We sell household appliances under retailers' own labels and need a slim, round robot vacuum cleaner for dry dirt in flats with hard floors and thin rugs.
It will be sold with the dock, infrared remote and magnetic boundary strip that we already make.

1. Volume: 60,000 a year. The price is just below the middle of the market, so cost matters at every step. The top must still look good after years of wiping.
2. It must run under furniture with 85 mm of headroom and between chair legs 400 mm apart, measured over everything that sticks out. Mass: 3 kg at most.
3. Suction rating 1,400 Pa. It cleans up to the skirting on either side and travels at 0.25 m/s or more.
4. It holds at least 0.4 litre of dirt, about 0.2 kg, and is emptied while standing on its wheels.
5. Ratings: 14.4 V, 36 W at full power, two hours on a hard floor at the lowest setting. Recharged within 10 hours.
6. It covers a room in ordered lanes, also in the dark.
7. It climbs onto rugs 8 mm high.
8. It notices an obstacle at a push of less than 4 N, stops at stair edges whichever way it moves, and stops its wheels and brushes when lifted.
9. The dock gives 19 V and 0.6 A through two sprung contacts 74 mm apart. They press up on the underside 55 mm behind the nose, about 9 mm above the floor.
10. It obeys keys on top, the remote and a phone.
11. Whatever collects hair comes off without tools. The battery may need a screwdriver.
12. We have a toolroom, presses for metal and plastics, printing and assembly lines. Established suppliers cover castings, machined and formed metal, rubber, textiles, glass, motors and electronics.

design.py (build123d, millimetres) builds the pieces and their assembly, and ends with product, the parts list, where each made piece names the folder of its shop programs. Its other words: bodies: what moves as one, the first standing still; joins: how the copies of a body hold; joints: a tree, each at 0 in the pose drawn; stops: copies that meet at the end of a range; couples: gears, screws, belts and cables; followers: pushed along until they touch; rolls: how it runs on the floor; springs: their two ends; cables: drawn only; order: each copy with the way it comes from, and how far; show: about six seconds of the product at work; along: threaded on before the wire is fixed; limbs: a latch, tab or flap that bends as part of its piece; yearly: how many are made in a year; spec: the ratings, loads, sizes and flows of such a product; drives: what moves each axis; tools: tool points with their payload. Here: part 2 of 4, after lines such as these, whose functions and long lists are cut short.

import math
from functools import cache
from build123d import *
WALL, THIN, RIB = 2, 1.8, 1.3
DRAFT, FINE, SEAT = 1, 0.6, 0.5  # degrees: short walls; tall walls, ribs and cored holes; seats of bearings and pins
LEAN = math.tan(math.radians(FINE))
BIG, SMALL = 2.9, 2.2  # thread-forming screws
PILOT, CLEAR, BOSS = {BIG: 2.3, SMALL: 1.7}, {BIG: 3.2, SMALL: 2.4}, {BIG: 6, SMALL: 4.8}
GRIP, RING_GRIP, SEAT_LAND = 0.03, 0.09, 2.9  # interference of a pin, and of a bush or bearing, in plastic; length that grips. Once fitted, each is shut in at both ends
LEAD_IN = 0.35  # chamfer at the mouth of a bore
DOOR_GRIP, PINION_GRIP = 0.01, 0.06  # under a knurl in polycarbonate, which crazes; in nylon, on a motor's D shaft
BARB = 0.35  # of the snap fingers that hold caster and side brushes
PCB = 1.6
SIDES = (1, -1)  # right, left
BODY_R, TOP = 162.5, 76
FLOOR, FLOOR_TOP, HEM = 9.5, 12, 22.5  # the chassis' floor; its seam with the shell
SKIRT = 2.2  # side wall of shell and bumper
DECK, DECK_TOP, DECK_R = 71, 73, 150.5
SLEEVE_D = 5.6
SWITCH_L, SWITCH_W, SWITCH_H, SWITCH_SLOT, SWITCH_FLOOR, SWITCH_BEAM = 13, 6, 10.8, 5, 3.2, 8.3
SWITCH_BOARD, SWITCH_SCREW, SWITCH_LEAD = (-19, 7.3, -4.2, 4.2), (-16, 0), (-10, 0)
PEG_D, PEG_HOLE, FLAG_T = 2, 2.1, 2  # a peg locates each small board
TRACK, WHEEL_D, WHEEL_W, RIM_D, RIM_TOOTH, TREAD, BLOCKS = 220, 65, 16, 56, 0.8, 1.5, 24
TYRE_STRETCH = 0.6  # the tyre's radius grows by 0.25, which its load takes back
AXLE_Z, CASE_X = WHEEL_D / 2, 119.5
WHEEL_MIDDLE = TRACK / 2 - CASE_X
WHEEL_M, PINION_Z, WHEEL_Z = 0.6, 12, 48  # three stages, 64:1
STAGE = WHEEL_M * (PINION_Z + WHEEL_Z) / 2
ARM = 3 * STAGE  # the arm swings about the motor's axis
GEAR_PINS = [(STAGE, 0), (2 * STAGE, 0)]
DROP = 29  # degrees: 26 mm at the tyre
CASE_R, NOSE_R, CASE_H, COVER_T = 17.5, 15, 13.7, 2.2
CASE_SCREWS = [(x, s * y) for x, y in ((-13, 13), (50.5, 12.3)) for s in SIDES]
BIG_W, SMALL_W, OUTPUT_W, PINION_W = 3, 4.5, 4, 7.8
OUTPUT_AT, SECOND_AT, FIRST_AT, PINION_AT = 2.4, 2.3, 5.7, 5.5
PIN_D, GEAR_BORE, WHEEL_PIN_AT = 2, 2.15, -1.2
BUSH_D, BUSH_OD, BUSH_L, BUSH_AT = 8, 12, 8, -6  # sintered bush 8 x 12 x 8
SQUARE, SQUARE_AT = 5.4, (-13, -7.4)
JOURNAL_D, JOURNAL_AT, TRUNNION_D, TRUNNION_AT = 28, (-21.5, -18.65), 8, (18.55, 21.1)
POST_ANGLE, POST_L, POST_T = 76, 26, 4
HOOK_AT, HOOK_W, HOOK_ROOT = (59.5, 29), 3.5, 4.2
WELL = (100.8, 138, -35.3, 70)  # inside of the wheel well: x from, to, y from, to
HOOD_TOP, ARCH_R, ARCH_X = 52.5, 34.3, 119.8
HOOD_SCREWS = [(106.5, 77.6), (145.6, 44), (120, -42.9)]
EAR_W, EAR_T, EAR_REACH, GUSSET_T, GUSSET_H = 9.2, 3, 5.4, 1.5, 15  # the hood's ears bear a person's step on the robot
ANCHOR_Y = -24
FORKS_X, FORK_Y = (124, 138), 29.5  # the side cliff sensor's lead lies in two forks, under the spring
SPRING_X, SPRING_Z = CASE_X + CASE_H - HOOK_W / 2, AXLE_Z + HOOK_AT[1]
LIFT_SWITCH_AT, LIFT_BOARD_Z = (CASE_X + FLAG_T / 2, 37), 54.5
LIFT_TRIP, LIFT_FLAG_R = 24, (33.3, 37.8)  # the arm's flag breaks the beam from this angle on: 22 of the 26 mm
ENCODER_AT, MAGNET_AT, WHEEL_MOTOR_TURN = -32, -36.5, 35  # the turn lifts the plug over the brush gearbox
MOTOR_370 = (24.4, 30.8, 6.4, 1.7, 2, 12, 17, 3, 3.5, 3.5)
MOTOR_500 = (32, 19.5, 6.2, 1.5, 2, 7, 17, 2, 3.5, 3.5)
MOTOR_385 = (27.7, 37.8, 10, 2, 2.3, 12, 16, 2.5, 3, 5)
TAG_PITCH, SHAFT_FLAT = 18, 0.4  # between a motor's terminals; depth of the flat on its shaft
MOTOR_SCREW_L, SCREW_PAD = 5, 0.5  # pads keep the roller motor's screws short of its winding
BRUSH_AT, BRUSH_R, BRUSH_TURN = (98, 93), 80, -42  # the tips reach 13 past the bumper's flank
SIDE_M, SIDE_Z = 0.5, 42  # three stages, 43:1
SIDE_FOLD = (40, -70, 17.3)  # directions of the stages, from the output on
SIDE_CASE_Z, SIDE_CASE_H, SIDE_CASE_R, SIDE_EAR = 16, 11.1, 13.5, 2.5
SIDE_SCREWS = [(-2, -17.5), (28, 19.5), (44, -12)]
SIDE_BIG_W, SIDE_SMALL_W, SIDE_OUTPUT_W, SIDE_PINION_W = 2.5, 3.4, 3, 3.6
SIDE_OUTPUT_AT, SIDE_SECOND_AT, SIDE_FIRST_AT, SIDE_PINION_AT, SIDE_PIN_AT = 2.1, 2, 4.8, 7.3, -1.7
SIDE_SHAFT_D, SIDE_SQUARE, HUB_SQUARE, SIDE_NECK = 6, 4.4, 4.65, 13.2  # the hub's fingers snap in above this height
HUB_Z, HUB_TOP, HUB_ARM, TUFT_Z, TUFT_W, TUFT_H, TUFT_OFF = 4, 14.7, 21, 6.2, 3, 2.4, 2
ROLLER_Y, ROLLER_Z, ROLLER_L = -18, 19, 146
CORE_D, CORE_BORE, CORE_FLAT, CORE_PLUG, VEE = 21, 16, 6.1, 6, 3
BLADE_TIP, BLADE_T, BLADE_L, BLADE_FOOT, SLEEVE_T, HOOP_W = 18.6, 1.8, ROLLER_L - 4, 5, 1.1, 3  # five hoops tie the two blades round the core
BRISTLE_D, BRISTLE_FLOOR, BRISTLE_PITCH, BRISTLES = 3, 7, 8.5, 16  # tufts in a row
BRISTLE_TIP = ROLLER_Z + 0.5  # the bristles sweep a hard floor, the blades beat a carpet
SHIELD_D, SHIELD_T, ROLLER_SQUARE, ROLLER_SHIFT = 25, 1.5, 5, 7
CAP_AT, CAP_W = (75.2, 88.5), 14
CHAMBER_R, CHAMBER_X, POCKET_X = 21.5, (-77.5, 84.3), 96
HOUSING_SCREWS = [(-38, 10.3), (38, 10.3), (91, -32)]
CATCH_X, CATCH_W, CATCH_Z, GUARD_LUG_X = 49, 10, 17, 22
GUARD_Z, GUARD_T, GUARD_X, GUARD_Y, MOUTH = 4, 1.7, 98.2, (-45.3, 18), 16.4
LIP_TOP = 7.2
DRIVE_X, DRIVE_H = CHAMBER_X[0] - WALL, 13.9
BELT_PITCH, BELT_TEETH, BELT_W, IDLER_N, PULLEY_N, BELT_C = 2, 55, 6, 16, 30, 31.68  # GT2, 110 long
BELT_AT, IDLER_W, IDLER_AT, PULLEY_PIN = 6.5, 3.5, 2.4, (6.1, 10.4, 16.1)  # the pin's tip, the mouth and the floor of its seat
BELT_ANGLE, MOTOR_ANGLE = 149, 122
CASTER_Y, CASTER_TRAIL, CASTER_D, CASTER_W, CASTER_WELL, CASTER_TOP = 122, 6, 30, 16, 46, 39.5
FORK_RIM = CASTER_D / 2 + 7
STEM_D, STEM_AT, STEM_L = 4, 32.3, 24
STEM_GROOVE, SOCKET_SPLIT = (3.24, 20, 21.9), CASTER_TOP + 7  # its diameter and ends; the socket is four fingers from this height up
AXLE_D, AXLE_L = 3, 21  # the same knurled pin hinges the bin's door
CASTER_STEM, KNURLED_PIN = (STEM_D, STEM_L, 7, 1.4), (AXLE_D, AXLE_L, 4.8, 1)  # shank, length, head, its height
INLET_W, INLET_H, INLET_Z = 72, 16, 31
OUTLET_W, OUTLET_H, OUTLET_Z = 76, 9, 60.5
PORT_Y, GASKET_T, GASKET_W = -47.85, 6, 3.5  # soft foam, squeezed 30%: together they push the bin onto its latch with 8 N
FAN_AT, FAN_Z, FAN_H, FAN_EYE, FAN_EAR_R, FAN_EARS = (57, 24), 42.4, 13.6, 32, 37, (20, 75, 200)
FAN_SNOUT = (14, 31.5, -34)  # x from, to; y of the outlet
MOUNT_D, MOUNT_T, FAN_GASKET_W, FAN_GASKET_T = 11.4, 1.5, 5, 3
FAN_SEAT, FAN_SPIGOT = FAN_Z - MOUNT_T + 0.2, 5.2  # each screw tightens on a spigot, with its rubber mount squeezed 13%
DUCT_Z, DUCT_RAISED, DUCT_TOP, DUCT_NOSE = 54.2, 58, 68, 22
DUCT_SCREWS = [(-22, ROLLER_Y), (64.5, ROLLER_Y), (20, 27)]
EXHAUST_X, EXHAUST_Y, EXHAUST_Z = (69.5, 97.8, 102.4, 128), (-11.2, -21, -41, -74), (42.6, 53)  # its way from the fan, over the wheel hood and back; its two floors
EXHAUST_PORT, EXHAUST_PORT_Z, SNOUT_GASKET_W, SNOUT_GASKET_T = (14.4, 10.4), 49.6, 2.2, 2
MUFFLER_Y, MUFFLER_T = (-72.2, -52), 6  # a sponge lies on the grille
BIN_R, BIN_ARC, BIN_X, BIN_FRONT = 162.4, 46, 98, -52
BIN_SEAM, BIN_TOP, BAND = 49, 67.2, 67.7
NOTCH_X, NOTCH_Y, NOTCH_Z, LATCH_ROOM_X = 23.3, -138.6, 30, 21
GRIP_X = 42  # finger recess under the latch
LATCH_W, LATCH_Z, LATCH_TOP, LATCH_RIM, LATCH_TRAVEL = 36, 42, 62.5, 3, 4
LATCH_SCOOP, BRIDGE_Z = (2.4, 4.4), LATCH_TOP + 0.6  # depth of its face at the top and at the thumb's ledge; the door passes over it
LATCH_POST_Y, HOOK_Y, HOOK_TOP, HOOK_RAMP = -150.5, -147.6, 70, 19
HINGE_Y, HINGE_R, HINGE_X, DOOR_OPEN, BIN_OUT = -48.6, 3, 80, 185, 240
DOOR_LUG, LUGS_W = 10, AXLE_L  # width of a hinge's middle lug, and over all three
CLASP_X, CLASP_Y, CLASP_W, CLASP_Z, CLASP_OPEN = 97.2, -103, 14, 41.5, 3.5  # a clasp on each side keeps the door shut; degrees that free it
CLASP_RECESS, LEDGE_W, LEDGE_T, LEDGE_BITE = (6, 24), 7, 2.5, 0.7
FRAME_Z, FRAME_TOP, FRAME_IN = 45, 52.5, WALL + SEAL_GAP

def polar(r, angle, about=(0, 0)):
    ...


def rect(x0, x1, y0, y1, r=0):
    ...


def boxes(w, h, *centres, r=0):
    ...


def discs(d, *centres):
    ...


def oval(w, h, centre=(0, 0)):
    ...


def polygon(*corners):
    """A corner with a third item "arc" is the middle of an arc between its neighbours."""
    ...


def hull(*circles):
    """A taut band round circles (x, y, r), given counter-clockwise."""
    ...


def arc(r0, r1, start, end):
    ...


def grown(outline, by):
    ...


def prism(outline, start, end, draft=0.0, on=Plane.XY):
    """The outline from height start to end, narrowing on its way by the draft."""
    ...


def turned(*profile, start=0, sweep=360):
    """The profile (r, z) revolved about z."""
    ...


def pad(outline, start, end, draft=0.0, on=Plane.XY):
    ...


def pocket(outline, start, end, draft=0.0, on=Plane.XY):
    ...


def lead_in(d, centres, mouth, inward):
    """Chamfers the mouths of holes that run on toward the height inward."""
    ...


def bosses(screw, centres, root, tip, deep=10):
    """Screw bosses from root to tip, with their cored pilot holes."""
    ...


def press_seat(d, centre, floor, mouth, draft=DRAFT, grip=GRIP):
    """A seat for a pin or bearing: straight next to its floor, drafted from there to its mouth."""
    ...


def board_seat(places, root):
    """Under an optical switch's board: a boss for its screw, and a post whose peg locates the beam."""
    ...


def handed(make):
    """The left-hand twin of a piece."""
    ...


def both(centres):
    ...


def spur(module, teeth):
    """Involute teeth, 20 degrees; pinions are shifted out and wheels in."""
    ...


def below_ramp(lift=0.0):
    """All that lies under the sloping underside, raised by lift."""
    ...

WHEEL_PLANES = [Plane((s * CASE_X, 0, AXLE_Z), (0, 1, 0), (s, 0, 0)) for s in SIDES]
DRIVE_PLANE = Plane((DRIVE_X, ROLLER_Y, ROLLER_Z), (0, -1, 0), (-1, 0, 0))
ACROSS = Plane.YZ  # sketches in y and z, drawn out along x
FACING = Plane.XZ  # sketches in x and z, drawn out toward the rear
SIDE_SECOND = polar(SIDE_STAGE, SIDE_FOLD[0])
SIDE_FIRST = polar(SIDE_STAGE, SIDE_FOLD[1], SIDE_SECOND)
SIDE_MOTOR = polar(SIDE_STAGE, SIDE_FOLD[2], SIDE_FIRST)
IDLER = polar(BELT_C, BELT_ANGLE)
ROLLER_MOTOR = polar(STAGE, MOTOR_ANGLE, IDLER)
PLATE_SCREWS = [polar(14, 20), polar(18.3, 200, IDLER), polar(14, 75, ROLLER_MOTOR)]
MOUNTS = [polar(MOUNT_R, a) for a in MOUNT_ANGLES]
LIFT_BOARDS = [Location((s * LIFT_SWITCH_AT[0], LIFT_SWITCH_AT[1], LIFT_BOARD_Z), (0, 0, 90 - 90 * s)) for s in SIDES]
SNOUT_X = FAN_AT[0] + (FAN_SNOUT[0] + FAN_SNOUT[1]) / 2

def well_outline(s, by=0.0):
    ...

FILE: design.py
# ---------------------------------------------------------------- Gears
def pinion(module, width, shaft):
    with BuildPart() as gear:
        pad(spur(module, PINION_Z), 0, width)
        pocket(discs(shaft - PINION_GRIP) & rect(-shaft, (shaft - PINION_GRIP) / 2 - SHAFT_FLAT, -shaft, shaft), 0, width)
        lead_in(shaft, [(0, 0)], 0, width)
    return gear.part


def step_gear(module, teeth, small, big):
    with BuildPart() as gear:
        pad(spur(module, PINION_Z), 0, small)
        pad(spur(module, teeth), small, small + big)
        pocket(discs(GEAR_BORE), 0, small + big)
        lead_in(GEAR_BORE, [(0, 0)], 0, small)
    return gear.part


def make_wheel_pinion():
    return pinion(WHEEL_M, PINION_W, MOTOR_370[4])


def make_wheel_gear():
    return step_gear(WHEEL_M, WHEEL_Z, SMALL_W, BIG_W)


def make_wheel_shaft():
    """The last gear, in one piece with the axle."""
    top = OUTPUT_AT + OUTPUT_W
    with BuildPart() as shaft:
        pad(spur(WHEEL_M, WHEEL_Z), OUTPUT_AT, top)
        pocket(discs(23) - discs(9), top, top - 1.6, DRAFT)
        pad(discs(BUSH_OD - 1), OUTPUT_AT, BUSH_AT + BUSH_L + 0.1)
        pad(discs(BUSH_D - 0.15), OUTPUT_AT, BUSH_AT + 0.7)
        pad(discs(BUSH_D - 0.8), BUSH_AT + 0.7, SQUARE_AT[1], DRAFT)
        pad(boxes(SQUARE, SQUARE, r=0.5), SQUARE_AT[1], SQUARE_AT[0], FINE)
        pocket(discs(PILOT[BIG]), SQUARE_AT[0], -1.5, FINE)
        pocket(discs(3.3), top, 0, FINE)
        lead_in(3.3, [(0, 0)], top, 0)
        chamfer(shaft.faces().sort_by(Axis.Z)[0].outer_wire().edges(), LEAD_IN)
    return shaft.part


def make_side_pinion():
    return pinion(SIDE_M, SIDE_PINION_W, MOTOR_500[4])


def make_side_gear():
    return step_gear(SIDE_M, SIDE_Z, SIDE_SMALL_W, SIDE_BIG_W)


def make_side_shaft():
    top, neck, tip = SIDE_OUTPUT_AT + SIDE_OUTPUT_W, SIDE_NECK - SIDE_CASE_Z, HUB_Z + 0.3 - SIDE_CASE_Z
    with BuildPart() as shaft:
        pad(spur(SIDE_M, SIDE_Z), SIDE_OUTPUT_AT, top)
        pad(discs(4.2), top, SIDE_CASE_H - 0.2, FINE)
        pad(discs(2.9), top, SIDE_CASE_H + 1.6)
        pad(discs(SIDE_SHAFT_D), SIDE_OUTPUT_AT, HUB_TOP - SIDE_CASE_Z, FINE)
        pad(boxes(SIDE_SQUARE - 0.8, SIDE_SQUARE - 0.8, r=0.5), HUB_TOP - SIDE_CASE_Z, neck)
        pad(boxes(SIDE_SQUARE, SIDE_SQUARE, r=0.5), neck, tip, SEAT)
        chamfer(shaft.edges().group_by(Axis.Z)[0] + shaft.edges().group_by(Axis.Z)[-1], LEAD_IN)
        pocket(discs(1.6), tip, SIDE_OUTPUT_AT + 1, FINE)
    return shaft.part


def make_roller_pinion():
    return pinion(WHEEL_M, IDLER_W + 0.5, MOTOR_385[4])


def pulley_outline(teeth):
    """Grooves for a GT2 belt."""
    r = teeth * BELT_PITCH / (2 * math.pi) - 0.254
    half = [(r, 0.72), (r - 0.5, 0.53), (r - 0.78, 0.25)]
    return polygon(*[polar(radius, 360 * k / teeth + math.degrees(along / r)) for k in range(teeth) for radius, along in [(a, -b) for a, b in half] + half[::-1]])


def make_idler():
    """Gear and small pulley of the roller drive."""
    with BuildPart() as idler:
        pad(spur(WHEEL_M, WHEEL_Z), IDLER_AT, IDLER_AT + IDLER_W)
        pad(pulley_outline(IDLER_N), IDLER_AT + IDLER_W, DRIVE_H - 0.3)
        pocket(discs(3.4), DRIVE_H - 0.3, IDLER_AT, FINE)
    return idler.part


def make_pulley():
    top = DRIVE_H - 0.7
    with BuildPart() as pulley:
        pad(pulley_outline(PULLEY_N), BELT_AT - 0.3, top)
        pad(discs(21), BELT_AT - 1.5, BELT_AT - 0.3)
        pad(discs(12.4), BELT_AT - 1.5, WALL)
        pad(discs(10 + RING_GRIP), WALL, WALL - 5)  # seat of bearing 6800
        chamfer(pulley.edges().group_by(Axis.Z)[0], LEAD_IN)
        pocket(discs(14.4), top, BELT_AT + 0.5, DRAFT)
        pad(discs(7), BELT_AT, PULLEY_PIN[1] - 0.2, FINE)
        pocket(discs(3.3), PULLEY_PIN[1] - 0.2, PULLEY_PIN[0] - 0.3, FINE)
        lead_in(3.3, [(0, 0)], PULLEY_PIN[1] - 0.2, 0)
        pocket(boxes(ROLLER_SQUARE + 0.3, ROLLER_SQUARE + 0.3, r=0.4), WALL - 5, WALL + 2.5, FINE)
    return pulley.part


BELT_R = [n * BELT_PITCH / (2 * math.pi) for n in (PULLEY_N, IDLER_N)]
BELT_SLANT = math.asin((BELT_R[0] - BELT_R[1]) / BELT_C)
BELT_RUN = BELT_C * math.cos(BELT_SLANT)


def along_belt(s, out):
    """The point s along the pitch line, clockwise from the top of the large pulley, and so far outside it."""
    (r1, r2), a = BELT_R, BELT_SLANT
    if s < BELT_RUN:
        return (r1 + out) * math.sin(a) + s * math.cos(a), (r1 + out) * math.cos(a) - s * math.sin(a)
    s -= BELT_RUN
    if s < r2 * (math.pi - 2 * a):
        return polar(r2 + out, math.degrees(math.pi / 2 - a - s / r2), (BELT_C, 0))
    s -= r2 * (math.pi - 2 * a)
    if s < BELT_RUN:
        return BELT_C + (r2 + out) * math.sin(a) - s * math.cos(a), -(r2 + out) * math.cos(a) - s * math.sin(a)
    return polar(r1 + out, math.degrees(a - math.pi / 2 - (s - BELT_RUN) / r1))


def make_belt():
    half = [(0.216, -0.96), (0.481, -0.725), (0.68, -0.254)]
    teeth = [along_belt((k + 0.5) * BELT_PITCH + u, out) for k in range(BELT_TEETH) for u, out in [(-u, out) for u, out in half[::-1]] + half]
    with BuildPart() as belt:
        pad(hull((0, 0, BELT_R[0] + 0.376), (BELT_C, 0, BELT_R[1] + 0.376)), 0, BELT_W)
        pocket(Face(Wire.make_polygon(teeth)), 0, BELT_W)
    return belt.part


# ---------------------------------------------------------------- Wheel modules
def case_outline(inset=0.0):
    x, y = CASE_SCREWS[0]
    return hull((x, -y, CASE_R - y - inset), (2 * STAGE, 0, CASE_R - inset), (ARM, 0, NOSE_R - inset), (2 * STAGE, 0, CASE_R - inset), (x, y, CASE_R - y - inset))


def lift_flag():
    """It rises from the back of the post, clear of the spring's hook, and swings through the optical switch."""
    beam = math.degrees(math.atan2(LIFT_BOARD_Z + PCB + SWITCH_BEAM - AXLE_Z, LIFT_SWITCH_AT[1] - ARM))
    (low, high), front = LIFT_FLAG_R, HOOK_AT[0] - 0.8
    return polygon((front - 0.9, 22), (front, 25.5), (front, high - 0.3), *[polar(r, beam - LIFT_TRIP, (ARM, 0)) for r in (high, low)], (front - 3.3, low), (front - 1.5, 22))


def make_wheel_case():
    can, _, boss, _, _, _, pitch, thread, _, _ = MOTOR_370
    foot, tip = polar(NOSE_R - 1, POST_ANGLE, (ARM, 0)), polar(POST_L, POST_ANGLE, (ARM, 0))
    x, y = HOOK_AT
    with BuildPart() as case:
        post = polygon(*[polar(POST_T / 2, POST_ANGLE + turn, at) for at, turn in ((foot, 90), (foot, -90), (tip, -90), (tip, 90))])
        pad(case_outline() + post, CASE_H, 0, FINE)
        pad(polygon((x, y - 11), (x + HOOK_ROOT, y - 4), (x + 3.5, y + 1.5), (x + 6, y + 1.5), (x + 5, y + 4), (x, y + 4)), CASE_H, CASE_H - HOOK_W, FINE)  # spring hook
        pocket(lift_flag(), CASE_H, FLAG_T, FINE)
        pad(lift_flag(), 0, FLAG_T)
        corners = boxes(10, 10, *[(x - 2.6, y + math.copysign(2.6, y)) for x, y in CASE_SCREWS[:2]], r=BOSS[SMALL] / 2)
        pocket(case_outline(THIN) - corners - discs(BOSS[SMALL], *CASE_SCREWS[2:]), CASE_H, WALL, FINE)
        pocket(discs(PILOT[SMALL], *CASE_SCREWS), CASE_H, WALL + 1, FINE)
        # the sleeve round the motor is the inner journal of the arm
        pad(discs(JOURNAL_D + 1.8, (ARM, 0)), 0, JOURNAL_AT[1], DRAFT)
        pad(discs(JOURNAL_D, (ARM, 0)), JOURNAL_AT[1], JOURNAL_AT[0], DRAFT)
        pocket(discs(can + 1, (ARM, 0)), JOURNAL_AT[0], 0, DRAFT)
        pocket(discs(boss + 0.1, (ARM, 0)) + discs(thread + 0.2, *[polar(s * pitch / 2, WHEEL_MOTOR_TURN, (ARM, 0)) for s in SIDES]), 0, WALL)
        # seats of the bush and the gear pins
        pad(discs(BUSH_OD + 3.8), 0, BUSH_AT - 1.1, FINE)
        press_seat(BUSH_OD, (0, 0), BUSH_AT, WALL, grip=RING_GRIP)
        pocket(discs(BUSH_D + 1), BUSH_AT, BUSH_AT - 2)
        for at, top in zip(GEAR_PINS, (SECOND_AT, FIRST_AT)):
            pad(discs(4.6, at), WALL, top - 0.1, FINE)
            pad(discs(4.4, at), 0, WHEEL_PIN_AT - 1.2, FINE)
            press_seat(PIN_D, at, WHEEL_PIN_AT, top)
    return case.part


def make_wheel_case_left():
    return handed(make_wheel_case)


def make_wheel_cover():
    outside = CASE_H + COVER_T
    with BuildPart() as cover:
        pad(case_outline(), CASE_H, outside, DRAFT)
        pad(discs(12, (ARM, 0)), outside, TRUNNION_AT[0], DRAFT)
        pad(discs(TRUNNION_D, (ARM, 0)), TRUNNION_AT[0], TRUNNION_AT[1])
        pocket(discs(4.6, (ARM, 0)), CASE_H, TRUNNION_AT[1] - THIN, DRAFT)
        pad(discs(5.6), CASE_H, OUTPUT_AT + OUTPUT_W + 0.2, FINE)
        pocket(discs(3 - GRIP), OUTPUT_AT + OUTPUT_W, CASE_H - 0.5)
        lead_in(3, [(0, 0)], OUTPUT_AT + OUTPUT_W + 0.2, CASE_H)
        for at, gear in zip(GEAR_PINS, (SECOND_AT, FIRST_AT)):
            pad(discs(4.6, at), CASE_H, gear + SMALL_W + BIG_W + 0.2, FINE)
            pocket(discs(PIN_D + 0.1, at), gear, outside - 1)
            lead_in(PIN_D, [at], gear + SMALL_W + BIG_W + 0.2, CASE_H)
        pocket(discs(CLEAR[SMALL], *CASE_SCREWS), CASE_H, outside)
    return cover.part


def make_hub():
    low, high, web, r = WHEEL_MIDDLE - WHEEL_W / 2, WHEEL_MIDDLE + WHEEL_W / 2, SQUARE_AT[0], RIM_D / 2
    with BuildPart() as hub:
        add(turned((r - 0.05, low), (r, web - 1), (r - 0.15, high), (r - 1.8, high), (r - 2, web), (0, web), (0, web - WALL), (r - 2, web - WALL), (r - 1.9, low)))
        pad(discs(10.5), web, SQUARE_AT[1], DRAFT)
        pad(Sketch([Rot(0, 0, 60 * k) * rect(4.5, r - 1.2, -RIB / 2, RIB / 2).face() for k in range(6)]), web, web + 4, FINE)  # spokes
        pad(Sketch([Rot(0, 0, 30 * k) * rect(r - 1, r + RIM_TOOTH, -1.5, 1.5).face() for k in range(12)]), web - 2.2, web + 0.2)  # teeth that bite into the tyre
        pocket(boxes(SQUARE + 0.15, SQUARE + 0.15, r=0.4), SQUARE_AT[1], web, FINE)
        pocket(discs(CLEAR[BIG]) + discs(11, *[polar(17.5, 30 + 60 * k) for k in range(6)]), low, web)
    return hub.part


def make_tyre():
    with BuildPart() as tyre:
        pad(discs(WHEEL_D), WHEEL_MIDDLE - WHEEL_W / 2, WHEEL_MIDDLE + WHEEL_W / 2)
        chamfer(tyre.edges().filter_by(GeomType.CIRCLE), 1)
        pocket(discs(RIM_D - TYRE_STRETCH), WHEEL_MIDDLE - WHEEL_W, WHEEL_MIDDLE + WHEEL_W)  # stretched onto the rim
        for s in SIDES:  # two staggered rows of blocks
            gaps = [Rot(0, 0, 360 * (k + s / 4) / BLOCKS) * rect(WHEEL_D / 2 - TREAD, WHEEL_D, -1.3, 1.3).face() for k in range(BLOCKS)]
            pocket(Sketch(gaps), WHEEL_MIDDLE + s * 0.8, WHEEL_MIDDLE + s * WHEEL_W)
    return tyre.part


def hood_window():
    """Under the spring's hook: it lets the core form the overhang."""
    return rect(SPRING_X - HOOK_W / 2 - 0.2, SPRING_X + HOOK_W / 2 + 0.2, ANCHOR_Y - 7.5, ANCHOR_Y - 4)


def hood(s):
    ceiling, lean = HOOD_TOP - THIN, math.radians(POST_ANGLE + DROP)
    stop = ARM + (HOOD_TOP - AXLE_Z) / math.tan(lean) - POST_T / 2 / math.sin(lean)  # the arm's post ends the drop here
    with BuildPart() as cover:
        for by, top, r, x, mode in ((2.2, HOOD_TOP, ARCH_R + THIN, ARCH_X + THIN, Mode.ADD), (0.2, ceiling, ARCH_R, ARCH_X, Mode.SUBTRACT)):
            over_tyre = prism(well_outline(1, by) & rect(0, x, -200, 200), AXLE_Z, DECK, FINE) & prism(discs(2 * r, (0, AXLE_Z)), 0, 200, on=ACROSS)
            add(prism(well_outline(1, by), AXLE_Z, top, FINE) + over_tyre, mode=mode)
        # three ears, each between two gussets
        root, half = -EAR_REACH - 1, EAR_W / 2
        ear = prism(discs(EAR_W) + rect(root, 0, -half, half) - discs(CLEAR[BIG]), 0, EAR_T)
        gussets = prism(boxes(20, GUSSET_T, *[(0, k * (half - GUSSET_T / 2 - 0.05)) for k in SIDES]), EAR_T, EAR_T + GUSSET_H, FINE) \
            & prism(polygon((root, EAR_T), (0, EAR_T), (-0.2, EAR_T + 2), (root, EAR_T + GUSSET_H)), -half, half, on=FACING)
        for (x, y), way in zip(HOOD_SCREWS, (90, 0, 270)):
            add(Location((x, y, AXLE_Z), (0, 0, way)) * (ear + gussets))
        pocket(discs(JOURNAL_D + 0.3, (ARM, 0)), JOURNAL_AT[0] - 1, JOURNAL_AT[1] + 1, on=WHEEL_PLANES[0])
        pocket(discs(TRUNNION_D + 0.3, (ARM, 0)), TRUNNION_AT[0] - 1, TRUNNION_AT[1] + 1, on=WHEEL_PLANES[0])
        pad(boxes(4, 14, (CASE_X + CASE_H, 0)), ceiling, AXLE_Z + CASE_R)  # the robot stands on this stop
        pocket(rect(CASE_X - 0.5, CASE_X + CASE_H + 0.6, stop, WELL[3] - 3), ceiling - 1, HOOD_TOP)
        # anchor of the spring with its gusset, seat of the lift switch, forks for a lead
        hook = polygon((ANCHOR_Y + 15, HOOD_TOP), (ANCHOR_Y + 15, HOOD_TOP + 1), (ANCHOR_Y + 0.02, HOOD_TOP + 5), (ANCHOR_Y - 0.1, SPRING_Z + 4), (ANCHOR_Y - 5.5, SPRING_Z + 4),
                       (ANCHOR_Y - 6.5, SPRING_Z + 1.5), (ANCHOR_Y - 4.1, SPRING_Z + 1.5), (ANCHOR_Y - 3.95, HOOD_TOP))
        add(prism(hook, 0, 200, on=ACROSS) & prism(boxes(HOOK_W + 0.2, 200, (SPRING_X, 0)), HOOD_TOP, TOP, FINE))
        pocket(hood_window(), ceiling, HOOD_TOP)
        pad(discs(BOSS[SMALL], (LIFT_SWITCH_AT[0] + SWITCH_SCREW[0], LIFT_SWITCH_AT[1])), ceiling, ceiling - 2.8)
        board_seat(LIFT_BOARDS[:1], HOOD_TOP)
        pad(boxes(3, 1.6, *[(x, FORK_Y + k * 2.3) for x in FORKS_X for k in SIDES]), HOOD_TOP, HOOD_TOP + 5.5, FINE)
        if s < 0:
            mirror(about=Plane.YZ, mode=Mode.REPLACE)
    return cover.part


def make_hood():
    return hood(1)


def make_hood_left():
    return hood(-1)


# ---------------------------------------------------------------- Side brushes
def side_outline(inset=0.0):
    r = SIDE_CASE_R - inset
    return hull((0, 0, r), (*SIDE_FIRST, r), (*SIDE_MOTOR, r), (*SIDE_SECOND, r))


def side_flange():
    outline = side_outline()
    for at, toward in zip(SIDE_SCREWS, ((0, 0), SIDE_MOTOR, SIDE_MOTOR)):
        outline += hull((*at, 3.5), (*toward, 7))
    return outline


def make_side_case():
    foot = HUB_TOP + 0.3 - SIDE_CASE_Z
    with BuildPart() as case:
        pad(side_outline(), SIDE_CASE_H, 0, FINE)
        pad(side_flange(), SIDE_CASE_H, SIDE_CASE_H - SIDE_EAR, FINE)
        pocket(side_outline(THIN), SIDE_CASE_H, THIN, FINE)
        pocket(discs(CLEAR[BIG], *SIDE_SCREWS), 0, SIDE_CASE_H)
        pad(discs(9.8), SIDE_OUTPUT_AT - 0.1, foot, FINE)
        pocket(discs(SIDE_SHAFT_D + 0.2), SIDE_OUTPUT_AT, foot, FINE)
        pad(discs(3.4, SIDE_MOTOR), THIN, SIDE_PINION_AT - 1.4, FINE)  # keeps the pinion on its shaft
        for at, top in ((SIDE_SECOND, SIDE_SECOND_AT), (SIDE_FIRST, SIDE_FIRST_AT)):
            pad(discs(4.4, at), THIN, top - 0.1, FINE)
            pad(discs(4.4, at), 0, SIDE_PIN_AT - 1.2, FINE)
            press_seat(PIN_D, at, SIDE_PIN_AT, top)
    return case.part


def side_motor_screws():
    return [polar(MOTOR_500[6] / 2, SIDE_FOLD[2] + turn, SIDE_MOTOR) for turn in (90, -90)]


def make_side_cover():
    outside = SIDE_CASE_H + COVER_T
    with BuildPart() as cover:
        pad(side_flange(), SIDE_CASE_H, outside)
        for at, gear in ((SIDE_SECOND, SIDE_SECOND_AT), (SIDE_FIRST, SIDE_FIRST_AT)):
            pad(discs(4.4, at), SIDE_CASE_H, gear + SIDE_SMALL_W + SIDE_BIG_W + 0.2)
            pocket(discs(PIN_D + 0.1, at), gear, outside - 0.9)
            lead_in(PIN_D, [at], gear + SIDE_SMALL_W + SIDE_BIG_W + 0.2, outside)
        pocket(discs(CLEAR[BIG], *SIDE_SCREWS) + discs(3.1) + discs(MOTOR_500[2] + 0.1, SIDE_MOTOR) + discs(MOTOR_500[7] + 0.2, *side_motor_screws()), SIDE_CASE_H, outside)
    return cover.part


def make_side_case_left():
    return handed(make_side_case)


def make_side_cover_left():
    return handed(make_side_cover)

def make_brush_hub():
    """Its three arms trail the turn, so there is a right and a left one."""
    def arms(start, end, width):
        return Sketch([Rot(0, 0, 120 * k) * rect(start, end, -TUFT_OFF - width / 2, -TUFT_OFF + width / 2).face() for k in range(3)])

    face, barb, tip, rim_top = HUB_SQUARE / 2, SIDE_SQUARE / 2 - BARB, HUB_TOP - 0.1, TUFT_Z + TUFT_H + 0.1
    finger = [(face - 0.03, TUFT_Z), (face + 1.2, TUFT_Z), (face + 0.85, tip), (face - 0.05, tip), (barb, SIDE_NECK + 0.7), (barb, SIDE_NECK + BARB), (face - 0.1, SIDE_NECK - 0.06)]
    with BuildPart() as hub:
        pad(discs(20) + arms(7, HUB_ARM, TUFT_W + 2.8), TUFT_Z, HUB_Z)
        add(turned((0, HUB_Z), (9, HUB_Z), (HUB_ARM + 1, TUFT_Z - 1), (HUB_ARM + 1, TUFT_Z), (0, TUFT_Z)), mode=Mode.INTERSECT)  # the underside slopes, to ride onto a sill
        pad(discs(9), TUFT_Z, HUB_TOP, FINE)
        ribs = Sketch([Rot(0, 0, a) * rect(4, 8, -RIB / 2, RIB / 2).face() for a in (-40, 40, 90, 140, 220, 270)])
        pad(discs(17.6) - discs(14.6) + ribs + arms(7.4, HUB_ARM, TUFT_W + 2.8), TUFT_Z, rim_top)
        pocket(arms(8.9, HUB_ARM + 1, TUFT_W + 0.1), HUB_TOP, TUFT_Z)
        # the square drives it; two fingers, 7.5 long and strained 1.1%, snap into the shaft's neck, and let go at 45 degrees
        pocket(boxes(HUB_SQUARE, HUB_SQUARE, r=0.3), HUB_Z, HUB_TOP, SEAT)
        pocket(boxes(12, 3.9), HUB_TOP, TUFT_Z, FINE)
        for s in SIDES:
            add(prism(polygon(*[(s * x, z) for x, z in finger]), -2, 2, on=FACING) & prism(boxes(12, 2.5), TUFT_Z, HUB_TOP, FINE))
        pocket(boxes(HUB_SQUARE, HUB_SQUARE, r=0.3), HUB_Z, SIDE_NECK - 0.3, SEAT)
    return hub.part


def make_brush_hub_left():
    return handed(make_brush_hub)


def make_tuft():
    with BuildPart() as tuft:
        root = boxes(TUFT_W, TUFT_H, (0, TUFT_Z + TUFT_H / 2))
        pad(root, 9, HUB_ARM + 0.5, on=ACROSS)
        loft([ACROSS.offset(HUB_ARM + 0.5).location * root, ACROSS.offset(BRUSH_R).location * boxes(9, 1.2, (0, 0.6))])
    return tuft.part


# ---------------------------------------------------------------- Roller
def vee_at(z):
    """How far a row stands off the core's middle plane."""
    return VEE * (4 * abs(z) / ROLLER_L - 1)


def vees(width, root, tip, draft=0.0):
    """Two V-shaped bands, on opposite sides of the core."""
    line = [(vee_at(z), z) for z in (-BLADE_L / 2, 0, BLADE_L / 2)]
    band = prism(polygon(*[(x - width / 2, z) for x, z in line], *[(x + width / 2, z) for x, z in line[::-1]]), -root, -tip, draft, on=FACING)
    return [Rot(0, 0, turn) * band for turn in (0, 180)]


def blade_sleeve():
    """The feet of the blades and the hoops that join them lie flush in the core."""
    inner, outer = CORE_D / 2 - SLEEVE_T - 0.4, CORE_D / 2 + 0.4
    hoop = turned((inner, 0.15 - HOOP_W / 2), (outer, -HOOP_W / 2), (outer, HOOP_W / 2), (inner, HOOP_W / 2 - 0.15))
    hoops = [Pos(0, 0, 4 * k * BRISTLE_PITCH) * hoop for k in range(-2, 3)]
    return prism(discs(CORE_D) - discs(CORE_D - 2 * SLEEVE_T), -ROLLER_L / 2, ROLLER_L / 2) & (Part() + [*hoops, *vees(BLADE_FOOT, 0, CORE_D)])


def bristle_places(turn):
    heights = [(k - (BRISTLES - 1) / 2) * BRISTLE_PITCH for k in range(BRISTLES)]
    return [Rot(0, 0, turn) * Pos(vee_at(z), BRISTLE_FLOOR, z) * Rot(-90, 0, 0) * Rot(0, 0, 90) for z in heights]


def make_core():
    with BuildPart() as core:
        pad(discs(CORE_D), -ROLLER_L / 2, ROLLER_L / 2)
        for s in SIDES:  # past the plugs, two flats in the bore leave a thick wall under the tufts
            pocket(discs(CORE_BORE), s * ROLLER_L / 2, s * (ROLLER_L / 2 - CORE_PLUG - 0.2), FINE)
            pocket(discs(CORE_BORE - 0.3) & boxes(2 * CORE_FLAT, CORE_D), s * (ROLLER_L / 2 - CORE_PLUG), s * 1, SEAT)
        add(blade_sleeve(), mode=Mode.SUBTRACT)
        add([at * prism(discs(BRISTLE_D), 0, CORE_D) for turn in (90, 270) for at in bristle_places(turn)], mode=Mode.SUBTRACT)
    return core.part


def make_blade():
    """Both blades and their hoops, moulded onto the core."""
    with BuildPart() as blade:
        add(blade_sleeve())
        add(vees(BLADE_T, (CORE_D - SLEEVE_T) / 2 - 0.4, BLADE_TIP, DRAFT))
    return blade.part


def make_bristles():
    """A tuft, folded round the staple that wedges it into its hole."""
    mouth = CORE_D / 2 - BRISTLE_FLOOR
    with BuildPart() as tuft:
        pad(discs(BRISTLE_D + GRIP), 0, mouth)
        with BuildSketch(Plane.XY.offset(mouth)):
            Circle((BRISTLE_D + GRIP) / 2)
        with BuildSketch(Plane.XY.offset(BRISTLE_TIP - BRISTLE_FLOOR)):
            Ellipse(BRISTLE_PITCH / 2 - 0.25, BRISTLE_D / 2)
        loft()
    return tuft.part


def roller_plug():
    """Hair shield and hollow plug; z runs outward from the core's end."""
    pad(discs(SHIELD_D), 0, SHIELD_T)
    pad(discs(CORE_BORE - 0.1), 0, -CORE_PLUG, FINE)
    pocket(discs(CORE_BORE - 3.4), -CORE_PLUG, 0, FINE)


def make_drive_end():
    tip = -DRIVE_X + 2.5 - ROLLER_L / 2
    with BuildPart() as end:
        roller_plug()
        pad(boxes(ROLLER_SQUARE + 0.15, ROLLER_SQUARE + 0.15, r=0.6), SHIELD_T, tip, FINE)
        chamfer(end.edges().group_by(Axis.Z)[-1], 0.4)
        pocket(discs(2.2), 0, tip - 1.5, FINE)
    return end.part


def make_idle_end():
    seat = CAP_AT[0] - ROLLER_L / 2
    with BuildPart() as end:
        roller_plug()
        pad(discs(7.6), 0, -7.5, FINE)
        pad(discs(5.6), SHIELD_T, seat, FINE)
        pocket(discs(4 + GRIP), seat, seat - 8, SEAT)
        lead_in(4, [(0, 0)], seat, 0)
    return end.part


def make_bearing_cap():
    length = CAP_AT[1] - CAP_AT[0]
    with BuildPart() as cap:
        pad(discs(SHIELD_D), 0, SHIELD_T)
        pad(boxes(CAP_W, CAP_W, r=2), SHIELD_T, length, FINE)
        pocket(discs(9 - GRIP), 0, 4, SEAT)  # seat of bearing 684
        lead_in(9, [(0, 0)], 0, 4)
        pocket(discs(7.6), 4, 6, FINE)
        pocket(boxes(CAP_W - 3.8, CAP_W - 3.8, r=1), length, 7.5, FINE)
    return cap.part


def dome(r, x0, x1, foot=FLOOR_TOP):
    """The roller chamber's arch from x0 to x1; its ends lean in."""
    splay = r + (ROLLER_Z - foot) * 0.026
    arch = prism(hull((ROLLER_Y - splay, foot, 0), (ROLLER_Y + splay, foot, 0), (ROLLER_Y, ROLLER_Z, r)) & rect(-100, 100, foot, 100), -120, 120, on=ACROSS)
    return arch & prism(rect(x0, x1, -100, 100), foot, DECK, FINE)


def catch_holes():
    return boxes(CATCH_W + 1, 4.5, *both([(CATCH_X, CATCH_Z + 2.2)]))


def bearing_notch():
    return discs(23.2) + rect(-11.6, 11.6, -20, 0)


def make_roller_housing():
    top = ROLLER_Z + CHAMBER_R
    with BuildPart() as housing:
        add(dome(CHAMBER_R + THIN, -110, CHAMBER_X[1] + THIN))
        pad(rect(CHAMBER_X[1], POCKET_X + 1.5, ROLLER_Y - CAP_W / 2 - 2, ROLLER_Y + CAP_W / 2 + 2), FLOOR_TOP, ROLLER_Z + CAP_W / 2 + THIN, FINE)
        pad(oval(INLET_W + 4.6, INLET_H + 4.6, (0, INLET_Z)), -PORT_Y, -ROLLER_Y + 4.5, -FINE, on=FACING)
        for x, y in HOUSING_SCREWS:
            pad(hull((x, y, 4), (x, ROLLER_Y, 5)), FLOOR_TOP, FLOOR_TOP + THIN)
        pad(discs(BOSS[BIG], *HOUSING_SCREWS), FLOOR_TOP, FLOOR_TOP + 10, FINE)
        bosses(BIG, DUCT_SCREWS[:2], top, DUCT_TOP - THIN, 22)
        for u, v in MOUNTS:  # the drive case screws to these
            pad(rect(DRIVE_X - 2, DRIVE_X + 10.5, ROLLER_Y - u - 2.7, ROLLER_Y - u + 2.7), ROLLER_Z + v - 8, ROLLER_Z + v + 2.7, FINE)
        pocket(rect(-120, DRIVE_X, -100, 100), 0, DECK)
        add(dome(CHAMBER_R, *CHAMBER_X), mode=Mode.SUBTRACT)
        pocket(rect(CHAMBER_X[1] - 2, POCKET_X, ROLLER_Y - CAP_W / 2 - 0.25, ROLLER_Y + CAP_W / 2 + 0.25), FLOOR_TOP, ROLLER_Z + CAP_W / 2, FINE)
        pocket(oval(INLET_W, INLET_H, (0, INLET_Z)), -PORT_Y, -ROLLER_Y, FINE, on=FACING)
        pocket(catch_holes(), -ROLLER_Y - 25, -ROLLER_Y + 25, on=FACING)
        pocket(bearing_notch(), 0, -3, on=DRIVE_PLANE)
        pocket(discs(PILOT[BIG], *MOUNTS), 0, -9, FINE, on=DRIVE_PLANE)
        pocket(discs(PILOT[BIG], *HOUSING_SCREWS), FLOOR_TOP, FLOOR_TOP + 8.8, FINE)
    return housing.part


def drive_outline(inset=0.0):
    return hull((0, 0, 13 - inset), (*ROLLER_MOTOR, 13.5 - inset), (*IDLER, CASE_R - inset))


def roller_motor_screws():
    return [polar(MOTOR_385[6] / 2, MOTOR_ANGLE + turn, ROLLER_MOTOR) for turn in (90, -90)]


def make_drive_case():
    lobes = discs(BOSS[SMALL], *PLATE_SCREWS)
    with BuildPart() as case:
        pad(drive_outline() + lobes, 0, DRIVE_H, DRAFT)
        pad(hull((0, 0, 8), (*MOUNTS[0], 4), (*MOUNTS[1], 4), (*IDLER, 8)), 0, WALL, DRAFT)
        pocket(drive_outline(THIN + 0.1) - lobes, DRIVE_H, WALL, DRAFT)
        pocket(discs(PILOT[SMALL], *PLATE_SCREWS), DRIVE_H, WALL + 1, FINE)
        pad(discs(23), 0, -4, FINE)
        press_seat(19, (0, 0), WALL - 5, WALL, 2 * DRAFT, RING_GRIP)  # bearing 6800
        pocket(discs(16.5), WALL - 5, -4)
        pad(discs(6.4, IDLER), 0, -3.2, FINE)
        pad(discs(6.4, IDLER), WALL, IDLER_AT - 0.1)
        press_seat(3, IDLER, -2, IDLER_AT)
        pad(discs(5.4, *roller_motor_screws()), WALL, WALL + SCREW_PAD)
        pocket(discs(MOTOR_385[2] + 0.1, ROLLER_MOTOR) + discs(MOTOR_385[7] + 0.3, *roller_motor_screws()) + discs(CLEAR[BIG], *MOUNTS), 0, WALL + SCREW_PAD)
    return case.part


def make_drive_plate():
    with BuildPart() as plate:
        pad(drive_outline() + discs(BOSS[SMALL], *PLATE_SCREWS), DRIVE_H, DRIVE_H + WALL)
        pad(discs(6.4, (0, 0), IDLER), DRIVE_H + WALL, DRIVE_H + WALL + 1.2)
        pad(discs(6.4), DRIVE_H, PULLEY_PIN[1], DRAFT)
        pocket(discs(3 - GRIP), *PULLEY_PIN[1:])
        lead_in(3, [(0, 0)], *PULLEY_PIN[1:])
        lead_in(3, [IDLER], DRIVE_H, DRIVE_H + WALL)
        pocket(discs(3.1, IDLER), DRIVE_H, DRIVE_H + WALL + 0.2)
        pad(discs(6.2, ROLLER_MOTOR), DRIVE_H, IDLER_AT + IDLER_W + 0.8, DRAFT)  # keeps the pinion in mesh
        pocket(discs(3.4, ROLLER_MOTOR), IDLER_AT + IDLER_W + 0.8, DRIVE_H, FINE)
        pocket(discs(CLEAR[SMALL], *PLATE_SCREWS), DRIVE_H, DRIVE_H + WALL)
    return plate.part


def catch_windows():
    """Under the barbs: they let the mould form them."""
    return boxes(CATCH_W + 0.6, 2.9, *both([(CATCH_X, ROLLER_Y + s * (CHAMBER_R + 1)) for s in SIDES]))


def make_guard():
    (rear, front), plate = GUARD_Y, GUARD_Z + GUARD_T
    with BuildPart() as guard:
        outside = polygon((rear, FLOOR), (rear + 1.5, GUARD_Z), (front - 5, GUARD_Z), (front, FLOOR))
        inside = polygon((rear + 1.7, FLOOR), (rear + 2.8, plate), (front - 5.8, plate), (front - 2.2, FLOOR))
        add(prism(outside, -120, 120, on=ACROSS) & prism(rect(-GUARD_X, GUARD_X, -100, 100), FLOOR, GUARD_Z, DRAFT))
        add(prism(inside, -120, 120, on=ACROSS) & prism(rect(1.7 - GUARD_X, GUARD_X - 1.7, -100, 100), FLOOR, plate, DRAFT), mode=Mode.SUBTRACT)
        pad(rect(-ROLLER_L / 2, ROLLER_L / 2, ROLLER_Y - MOUTH - 2.1, ROLLER_Y - MOUTH), plate, LIP_TOP)  # backs the rubber lip
        pocket(rect(-ROLLER_L / 2 - 0.6, ROLLER_L / 2 + 0.6, ROLLER_Y - MOUTH - 1, ROLLER_Y + MOUTH), 0, FLOOR)
        # a rib carries the bearing cap, another keeps the roller in its socket
        pad(rect(CHAMBER_X[1] - 2, CAP_AT[1] + 1, ROLLER_Y - 0.8, ROLLER_Y + 0.8), plate, ROLLER_Z - CAP_W / 2, FINE)
        pad(rect(CAP_AT[1] + 0.1, CAP_AT[1] + 1.9, ROLLER_Y - 6, ROLLER_Y + 6), plate, ROLLER_Z - 2, FINE)
        # four lugs stand in the chassis' opening and take a push; four barbs hold the guard up, and let go at 45 degrees to a pull of some 40 N
        pad(boxes(10, 1.7, *both([(GUARD_LUG_X, ROLLER_Y + s * (CHAMBER_R - 0.2)) for s in SIDES])), plate, FLOOR_TOP - 0.2, FINE)
        pocket(catch_windows(), GUARD_Z, FLOOR, FINE)
        for s in SIDES:
            catch = [(-1.9, plate), (-0.4, plate), (-0.1, CATCH_Z - 0.15), (0.6, CATCH_Z + 0.55), (0.6, CATCH_Z + 1), (-0.4, CATCH_Z + 3.5), (-1.2, CATCH_Z + 3.5)]
            add(prism(polygon(*[(ROLLER_Y + s * (CHAMBER_R + y), z) for y, z in catch]), -GUARD_X, GUARD_X, on=ACROSS)
                & prism(boxes(CATCH_W, 200, *both([(CATCH_X, 0)])), GUARD_Z, TOP, FINE))
    return guard.part


def make_lip():
    with BuildPart() as lip:
        pad(rect(-ROLLER_L / 2, ROLLER_L / 2, 0.6, LIP_TOP, 0.5), 0, 1)
    return lip.part


# ---------------------------------------------------------------- Caster
def make_fork():
    top, axle, r = CASTER_TOP - 1, CASTER_D / 2, CASTER_WELL / 2 - 1.2
    with BuildPart() as fork:
        add(turned((0, top), (r - 3, top), (r - 0.9, top - 0.9, "arc"), (r - 0.2, top - 3), (r, FORK_RIM), (r - 1.6, FORK_RIM), (r - 1.9, top - 3), (r - 3.2, top - THIN), (0, top - THIN)))
        pad(discs(8), top, CASTER_TOP)
        pad(discs(8), top - 1, STEM_AT + 0.2, DRAFT)
        side = prism(hull((-CASTER_TRAIL, axle, 3.5), (4, top - 1, 0), (-14, top - 1, 0)), -20, 20, on=ACROSS)
        for s in SIDES:
            add(side & prism(boxes(2.6, 60, (s * (CASTER_W / 2 + 1.4), 0)), top - 1, 0, FINE))
        pocket(discs(STEM_D + 0.35), STEM_AT, CASTER_TOP, FINE)
        pocket(discs(AXLE_D - GRIP, (-CASTER_TRAIL, axle)), -20, 20, on=ACROSS)
    return fork.part


def make_caster_wheel():
    r, half = CASTER_D / 2, CASTER_W / 2
    with BuildPart() as wheel:
        add(turned((1.69, -half), (3.2, -half), (3.35, -1), (r - 3, -1), (r - 2.9, -half), (r - 1.3, -half), (r, 0, "arc"), (r - 1.3, half), (r - 2.9, half),
                   (r - 3, 1), (3.35, 1), (3.2, half), (1.69, half), (1.6, 0)))
    return wheel.part


def pin_profile(sizes):
    """The shank rises from z = 0, the head lies below."""
    d, length, head, high = sizes
    r, edge = d / 2, high / 5
    return [(0, -high), (head / 2 - edge, -high), (head / 2, edge - high), (head / 2, -edge), (head / 2 - edge, 0), (r, 0), (r, length - 0.5), (r - 0.3, length), (0, length)]


def headed_pin(sizes):
    with BuildPart() as pin:
        add(turned(*pin_profile(sizes)))
    return pin.part


def make_stem():
    d, start, end = STEM_GROOVE
    with BuildPart() as stem:
        add(headed_pin(CASTER_STEM))
        pocket(discs(2 * STEM_D) - discs(d), start, end)
    return stem.part


def make_knurled_pin():
    return headed_pin(KNURLED_PIN)


# ---------------------------------------------------------------- Air
def duct_outline(inset=0.0):
    x = OUTLET_W / 2 + 1.5
    return hull((-x, PORT_Y + 3, 3 - inset), (x, PORT_Y + 3, 3 - inset), (*FAN_AT, DUCT_NOSE - inset))


def under_duct(lift=0.0):
    """The duct's floor climbs over the fan."""
    return prism(polygon((-60, 40), (60, 40), (60, DUCT_RAISED + lift), (-16, DUCT_RAISED + lift), (-40, DUCT_Z + lift), (-60, DUCT_Z + lift)), -100, 100, on=ACROSS)


def exhaust_outline(inset=0.0):
    (x0, x1, x2, x3), (y0, y1, y2, y3), i = EXHAUST_X, EXHAUST_Y, inset
    return rect(x0 + i, x1 - i, y2 + i, y0 - i, 2.5 - i) + rect(x1 - 10, x3 - i, y2 + i, y1 - i, 2.5 - i) + rect(x2 + i, x3 - i, y3 + i, y2 + 10, 2.5 - i)


def under_exhaust(lift=0.0):
    """The exhaust's floor climbs from the fan onto the wheel hood, and leans on the arch over the tyre."""
    (low, high), x, shift = (z + lift for z in EXHAUST_Z), EXHAUST_X[1], 0.4 * lift
    climb = prism(polygon((60, 30), (140, 30), (140, high), (x - shift, high), (x - 9 - shift, low), (60, low)), -100, 100, on=FACING)
    arch = prism(polygon((-32 - shift, high), (-31 - shift, low), (0, low), (0, high + 27 + shift)), 0, 200, on=ACROSS)
    return [climb, arch & prism(rect(x - lift - 0.4, 140, -100, 0), low, TOP, FINE)]


def duct_bridge():
    return rect(40, EXHAUST_X[0] + 1, -34, -24)


def exhaust_port():
    return boxes(*EXHAUST_PORT, (SNOUT_X, EXHAUST_PORT_Z), r=1)


def make_duct():
    """Two channels in one piece: from the bin to the fan's eye, and from its snout to the room behind the louvres."""
    with BuildPart() as duct:
        add(prism(duct_outline(), DUCT_TOP - THIN, DUCT_Z - 1, FINE) - under_duct())
        flange = duct_outline() + duct_bridge() + exhaust_outline() + rect(DUCT_SCREWS[1][0], EXHAUST_X[0] + 1, -26, ROLLER_Y + 3.5)
        for at, toward in zip(DUCT_SCREWS, ((0, -30), (45, -10), (40, 10))):
            flange += hull((*at, 3.5), (*toward, 8))
        pad(flange, DUCT_TOP - THIN, DUCT_TOP)
        add(prism(exhaust_outline(), DUCT_TOP - THIN, EXHAUST_Z[0] - 1, FINE) - under_exhaust())
        add(prism(duct_outline(THIN), DUCT_TOP, DUCT_Z, FINE) - under_duct(THIN), mode=Mode.SUBTRACT)
        add(prism(exhaust_outline(THIN), DUCT_TOP, EXHAUST_Z[0], FINE) - under_exhaust(THIN), mode=Mode.SUBTRACT)
        pocket(discs(FAN_EYE, FAN_AT) + discs(CLEAR[BIG], *DUCT_SCREWS), DUCT_Z, DUCT_TOP)
        pocket(oval(OUTLET_W, OUTLET_H, (0, OUTLET_Z)), -PORT_Y + 1, -PORT_Y - 3, on=FACING)
        pocket(exhaust_port(), -EXHAUST_Y[0] - 1, -EXHAUST_Y[0] + 3, on=FACING)
        grille = [(sum(EXHAUST_X[2:]) / 2 + 6.6 * k, sum(MUFFLER_Y) / 2) for k in (-1, 0, 1)]
        pocket(boxes(5.4, MUFFLER_Y[1] - MUFFLER_Y[0] - 3, *grille, r=1), EXHAUST_Z[1], EXHAUST_Z[1] + THIN)
    return duct.part


def make_duct_lid():
    with BuildPart() as lid:
        pad(duct_outline() + duct_bridge() + exhaust_outline(), DUCT_TOP, DUCT_TOP + 1.5)
        pad(duct_outline(THIN + 0.15) - grown(duct_outline(THIN + 0.15), -RIB), DUCT_TOP, DUCT_TOP - 1.5)
        pad(boxes(EXHAUST_X[3] - EXHAUST_X[2] - 2 * THIN - 0.3, RIB, (sum(EXHAUST_X[2:]) / 2, MUFFLER_Y[0] + 0.15 + RIB / 2)), DUCT_TOP, DUCT_TOP - 1.5)  # locates its far end
    return lid.part


def make_muffler():
    with BuildPart() as sponge:
        pad(boxes(EXHAUST_X[3] - EXHAUST_X[2] - 2 * THIN, MUFFLER_Y[1] - MUFFLER_Y[0], r=1), 0, MUFFLER_T)
    return sponge.part


def make_snout_gasket():
    w, h = EXHAUST_PORT
    with BuildPart() as seal:
        pad(boxes(w + 2 * SNOUT_GASKET_W, h + 2 * SNOUT_GASKET_W, r=2) - boxes(w, h, r=1), 0, SNOUT_GASKET_T)
    return seal.part


def gasket(w, h):
    with BuildPart() as seal:
        pad(oval(w + 2 * GASKET_W, h + 2 * GASKET_W) - oval(w, h), 0, GASKET_T)
    return seal.part


def make_inlet_gasket():
    return gasket(INLET_W, INLET_H)


def make_outlet_gasket():
    return gasket(OUTLET_W, OUTLET_H)


def make_fan_gasket():
    with BuildPart() as seal:
        pad(discs(FAN_EYE + 2 * FAN_GASKET_W) - discs(FAN_EYE), 0, FAN_GASKET_T)
    return seal.part


def make_fan_mount():
    with BuildPart() as washer:
        pad(discs(MOUNT_D) - discs(FAN_SPIGOT), 0, MOUNT_T)
    return washer.part


def make_fan():
    x0, x1, y = FAN_SNOUT
    with BuildPart() as fan:
        pad(discs(59, (2, 1.5)) + rect(x0, x1 - 0.1, y, 0), 0, FAN_H)
        for a in FAN_EARS:
            pad(hull((*polar(FAN_EAR_R, a), 4.8), (*polar(20, a), 7)), 0, WALL)
        pad(discs(28), 0, -15)  # motor and its driver
        pocket(discs(56, (2, 1.5)) + rect(x0 + 1.5, x1 - 1.6, y, 0), 1.3, FAN_H - 1.2)
        pocket(discs(FAN_EYE - 4), FAN_H - 2, FAN_H)
        pocket(discs(3.06), 2, -10)
        pocket(discs(FAN_SPIGOT + 0.3, *[polar(FAN_EAR_R, a) for a in FAN_EARS]), 0, WALL)
    return fan.part


def make_impeller():
    vane = polygon(polar(12, 0), (*polar(17, 26), "arc"), polar(23, 45), polar(23, 48.5), (*polar(17, 30.5), "arc"), polar(12, 6)).face()
    with BuildPart() as impeller:
        add(turned((0, -9.9), (1.5, -9.9), (1.5, 1.8), (23.5, 1.8), (23.5, 2.8), (9, 2.8), (3, 7), (0, 7)))
        pad(Sketch([Rot(0, 0, 40 * k) * vane for k in range(9)]), 2.8, FAN_H - 2.6)
        pad(discs(47) - discs(FAN_EYE - 4), FAN_H - 2.6, FAN_H - 1.7)
    return impeller.part


# ---------------------------------------------------------------- Bin
def bin_outline(inset=0.0):
    """With the notch for the latch, and a recess on each side for the door's clasp."""
    box, (deep, wide) = rect(inset - BIN_X, BIN_X - inset, -220, BIN_FRONT - inset, 6 - inset), CLASP_RECESS
    recesses = boxes(2 * (deep + inset), wide + 2 * inset, *both([(BIN_X, CLASP_Y)]), r=1.5 + inset)
    return (box & discs(2 * (BIN_R - inset))) - rect(-NOTCH_X - inset, NOTCH_X + inset, -220, NOTCH_Y + inset, 1.5 + inset) - recesses


def bin_face():
    """The curved rear wall, with the wings that reach past the bay."""
    return arc(BIN_R - SKIRT, BIN_R, 270.3 - BIN_ARC, 269.7 + BIN_ARC)


def finger_recess(by=0.0):
    return rect(-GRIP_X - by, GRIP_X + by, -220, NOTCH_Y + 0.2 + by, 4 + by) & discs(2 * (BIN_R - SKIRT - 0.2 + 3 * by))


def latch_window():
    return rect(-LATCH_W / 2 - 0.5, LATCH_W / 2 + 0.5, LATCH_Z - LATCH_TRAVEL - 1.5, TOP, 3)


def make_tub():
    pivot, high = (HINGE_Y, BIN_SEAM), BIN_TOP - BIN_SEAM
    lug = [(BIN_FRONT - 1, BIN_SEAM - 8), (HINGE_Y + HINGE_R - 0.2, BIN_SEAM - HINGE_R), polar(HINGE_R, 0, pivot), (*polar(HINGE_R, 90, pivot), "arc"), polar(HINGE_R, 180, pivot),
           (BIN_FRONT - 1, BIN_SEAM)]
    toe = Vector(BIN_FRONT - high * LEAN - HINGE_Y, high).rotate(Axis.Z, -DOOR_OPEN) + Vector(pivot)  # the upper edge of the open door
    rest = [(BIN_FRONT - 1, FLOOR_TOP + 1), (toe.X - 0.1, toe.Y - 1.5), (toe.X, toe.Y), (HINGE_Y + HINGE_R - 0.4, BIN_SEAM - 2), (BIN_FRONT - 1, BIN_SEAM - 2)]
    latch_room = rect(-LATCH_ROOM_X, LATCH_ROOM_X, -220, NOTCH_Y, 1.5) & discs(2 * (BIN_R - SKIRT))
    with BuildPart() as tub:
        pad(bin_outline() + bin_face() + rect(-NOTCH_X - 1, NOTCH_X + 1, 3 - BIN_R, NOTCH_Y + 1) + latch_room, BIN_SEAM, FLOOR_TOP, FINE)
        add(below_ramp(), mode=Mode.SUBTRACT)
        room = prism(bin_outline(WALL), BIN_SEAM, FLOOR_TOP + WALL, FINE) - below_ramp(2.3) - prism(finger_recess(WALL), FLOOR, NOTCH_Z, FINE)
        add(room, mode=Mode.SUBTRACT)
        pocket(bin_outline(WALL - 0.7), BIN_SEAM, BIN_SEAM - 1.3, 32)  # leads the seal in
        pocket(finger_recess(), FLOOR, NOTCH_Z - WALL, FINE)
        pocket(latch_room, BIN_SEAM, NOTCH_Z, FINE)
        pocket(latch_window(), BIN_R - 6, BIN_R + 2, on=FACING)
        # two cheeks guide the latch up to its top
        cheeks = (rect(0.3 - NOTCH_X, NOTCH_X - 0.3, -220, LATCH_POST_Y) & discs(2 * BIN_R)) - latch_room - boxes(LATCH_W + 1, 400)
        pad(cheeks, BIN_SEAM, BRIDGE_Z - 0.3, FINE)
        reach = CLASP_X - THIN + LEDGE_BITE
        pad(boxes(5, LEDGE_W, *both([(reach - 2.5, CLASP_Y)])), BIN_SEAM, BIN_SEAM - LEDGE_T)  # ledges for the door's clasps
        pocket(discs(SLEEVE_D + 0.5, (0, LATCH_POST_Y)), NOTCH_Z - WALL, NOTCH_Z)
        # ribs that carry the filter frame, inlet and hinge lugs
        pad(boxes(RIB + 0.5, 6, *both([(55, BIN_FRONT - 4.5)])) + boxes(6, RIB + 0.5, *both([(BIN_X - CLASP_RECESS[0] - 4.5, CLASP_Y)])), FLOOR_TOP + 1, FRAME_Z, FINE)
        pad(boxes(RIB + 0.5, 6, (0, NOTCH_Y + 4)), FLOOR_TOP + 1, FRAME_Z, FINE)
        add(below_ramp(), mode=Mode.SUBTRACT)
        pocket(oval(INLET_W, INLET_H, (0, INLET_Z)), -BIN_FRONT - 1, -BIN_FRONT + 3, on=FACING)
        for x in (HINGE_X, -HINGE_X):
            for s in SIDES:
                pad(polygon(*lug), x + s * (DOOR_LUG / 2 + 0.2), x + s * LUGS_W / 2, on=ACROSS)
                rib = prism(boxes(2.2, 30, (x + s * (DOOR_LUG / 2 + 1.6), BIN_FRONT)), BIN_SEAM - 2, FLOOR_TOP, FINE)
                add(prism(polygon(*rest), -BIN_X, BIN_X, on=ACROSS) & rib)  # the open door lies on these
        pocket(discs(AXLE_D - DOOR_GRIP, (HINGE_Y, BIN_SEAM)), -BIN_X, BIN_X, on=ACROSS)
    return tub.part


def under_bridge():
    """The door's rear wall is open here for the latch and its cheeks."""
    return prism(rect(-NOTCH_X - 0.3, NOTCH_X + 0.3, -220, 4 - BIN_R), BIN_SEAM, BRIDGE_Z, FINE)


def clasp_windows():
    return rect(CLASP_Y - LEDGE_W / 2 - 0.5, CLASP_Y + LEDGE_W / 2 + 0.5, BIN_SEAM - LEDGE_T - 0.15, BIN_SEAM + 0.5)
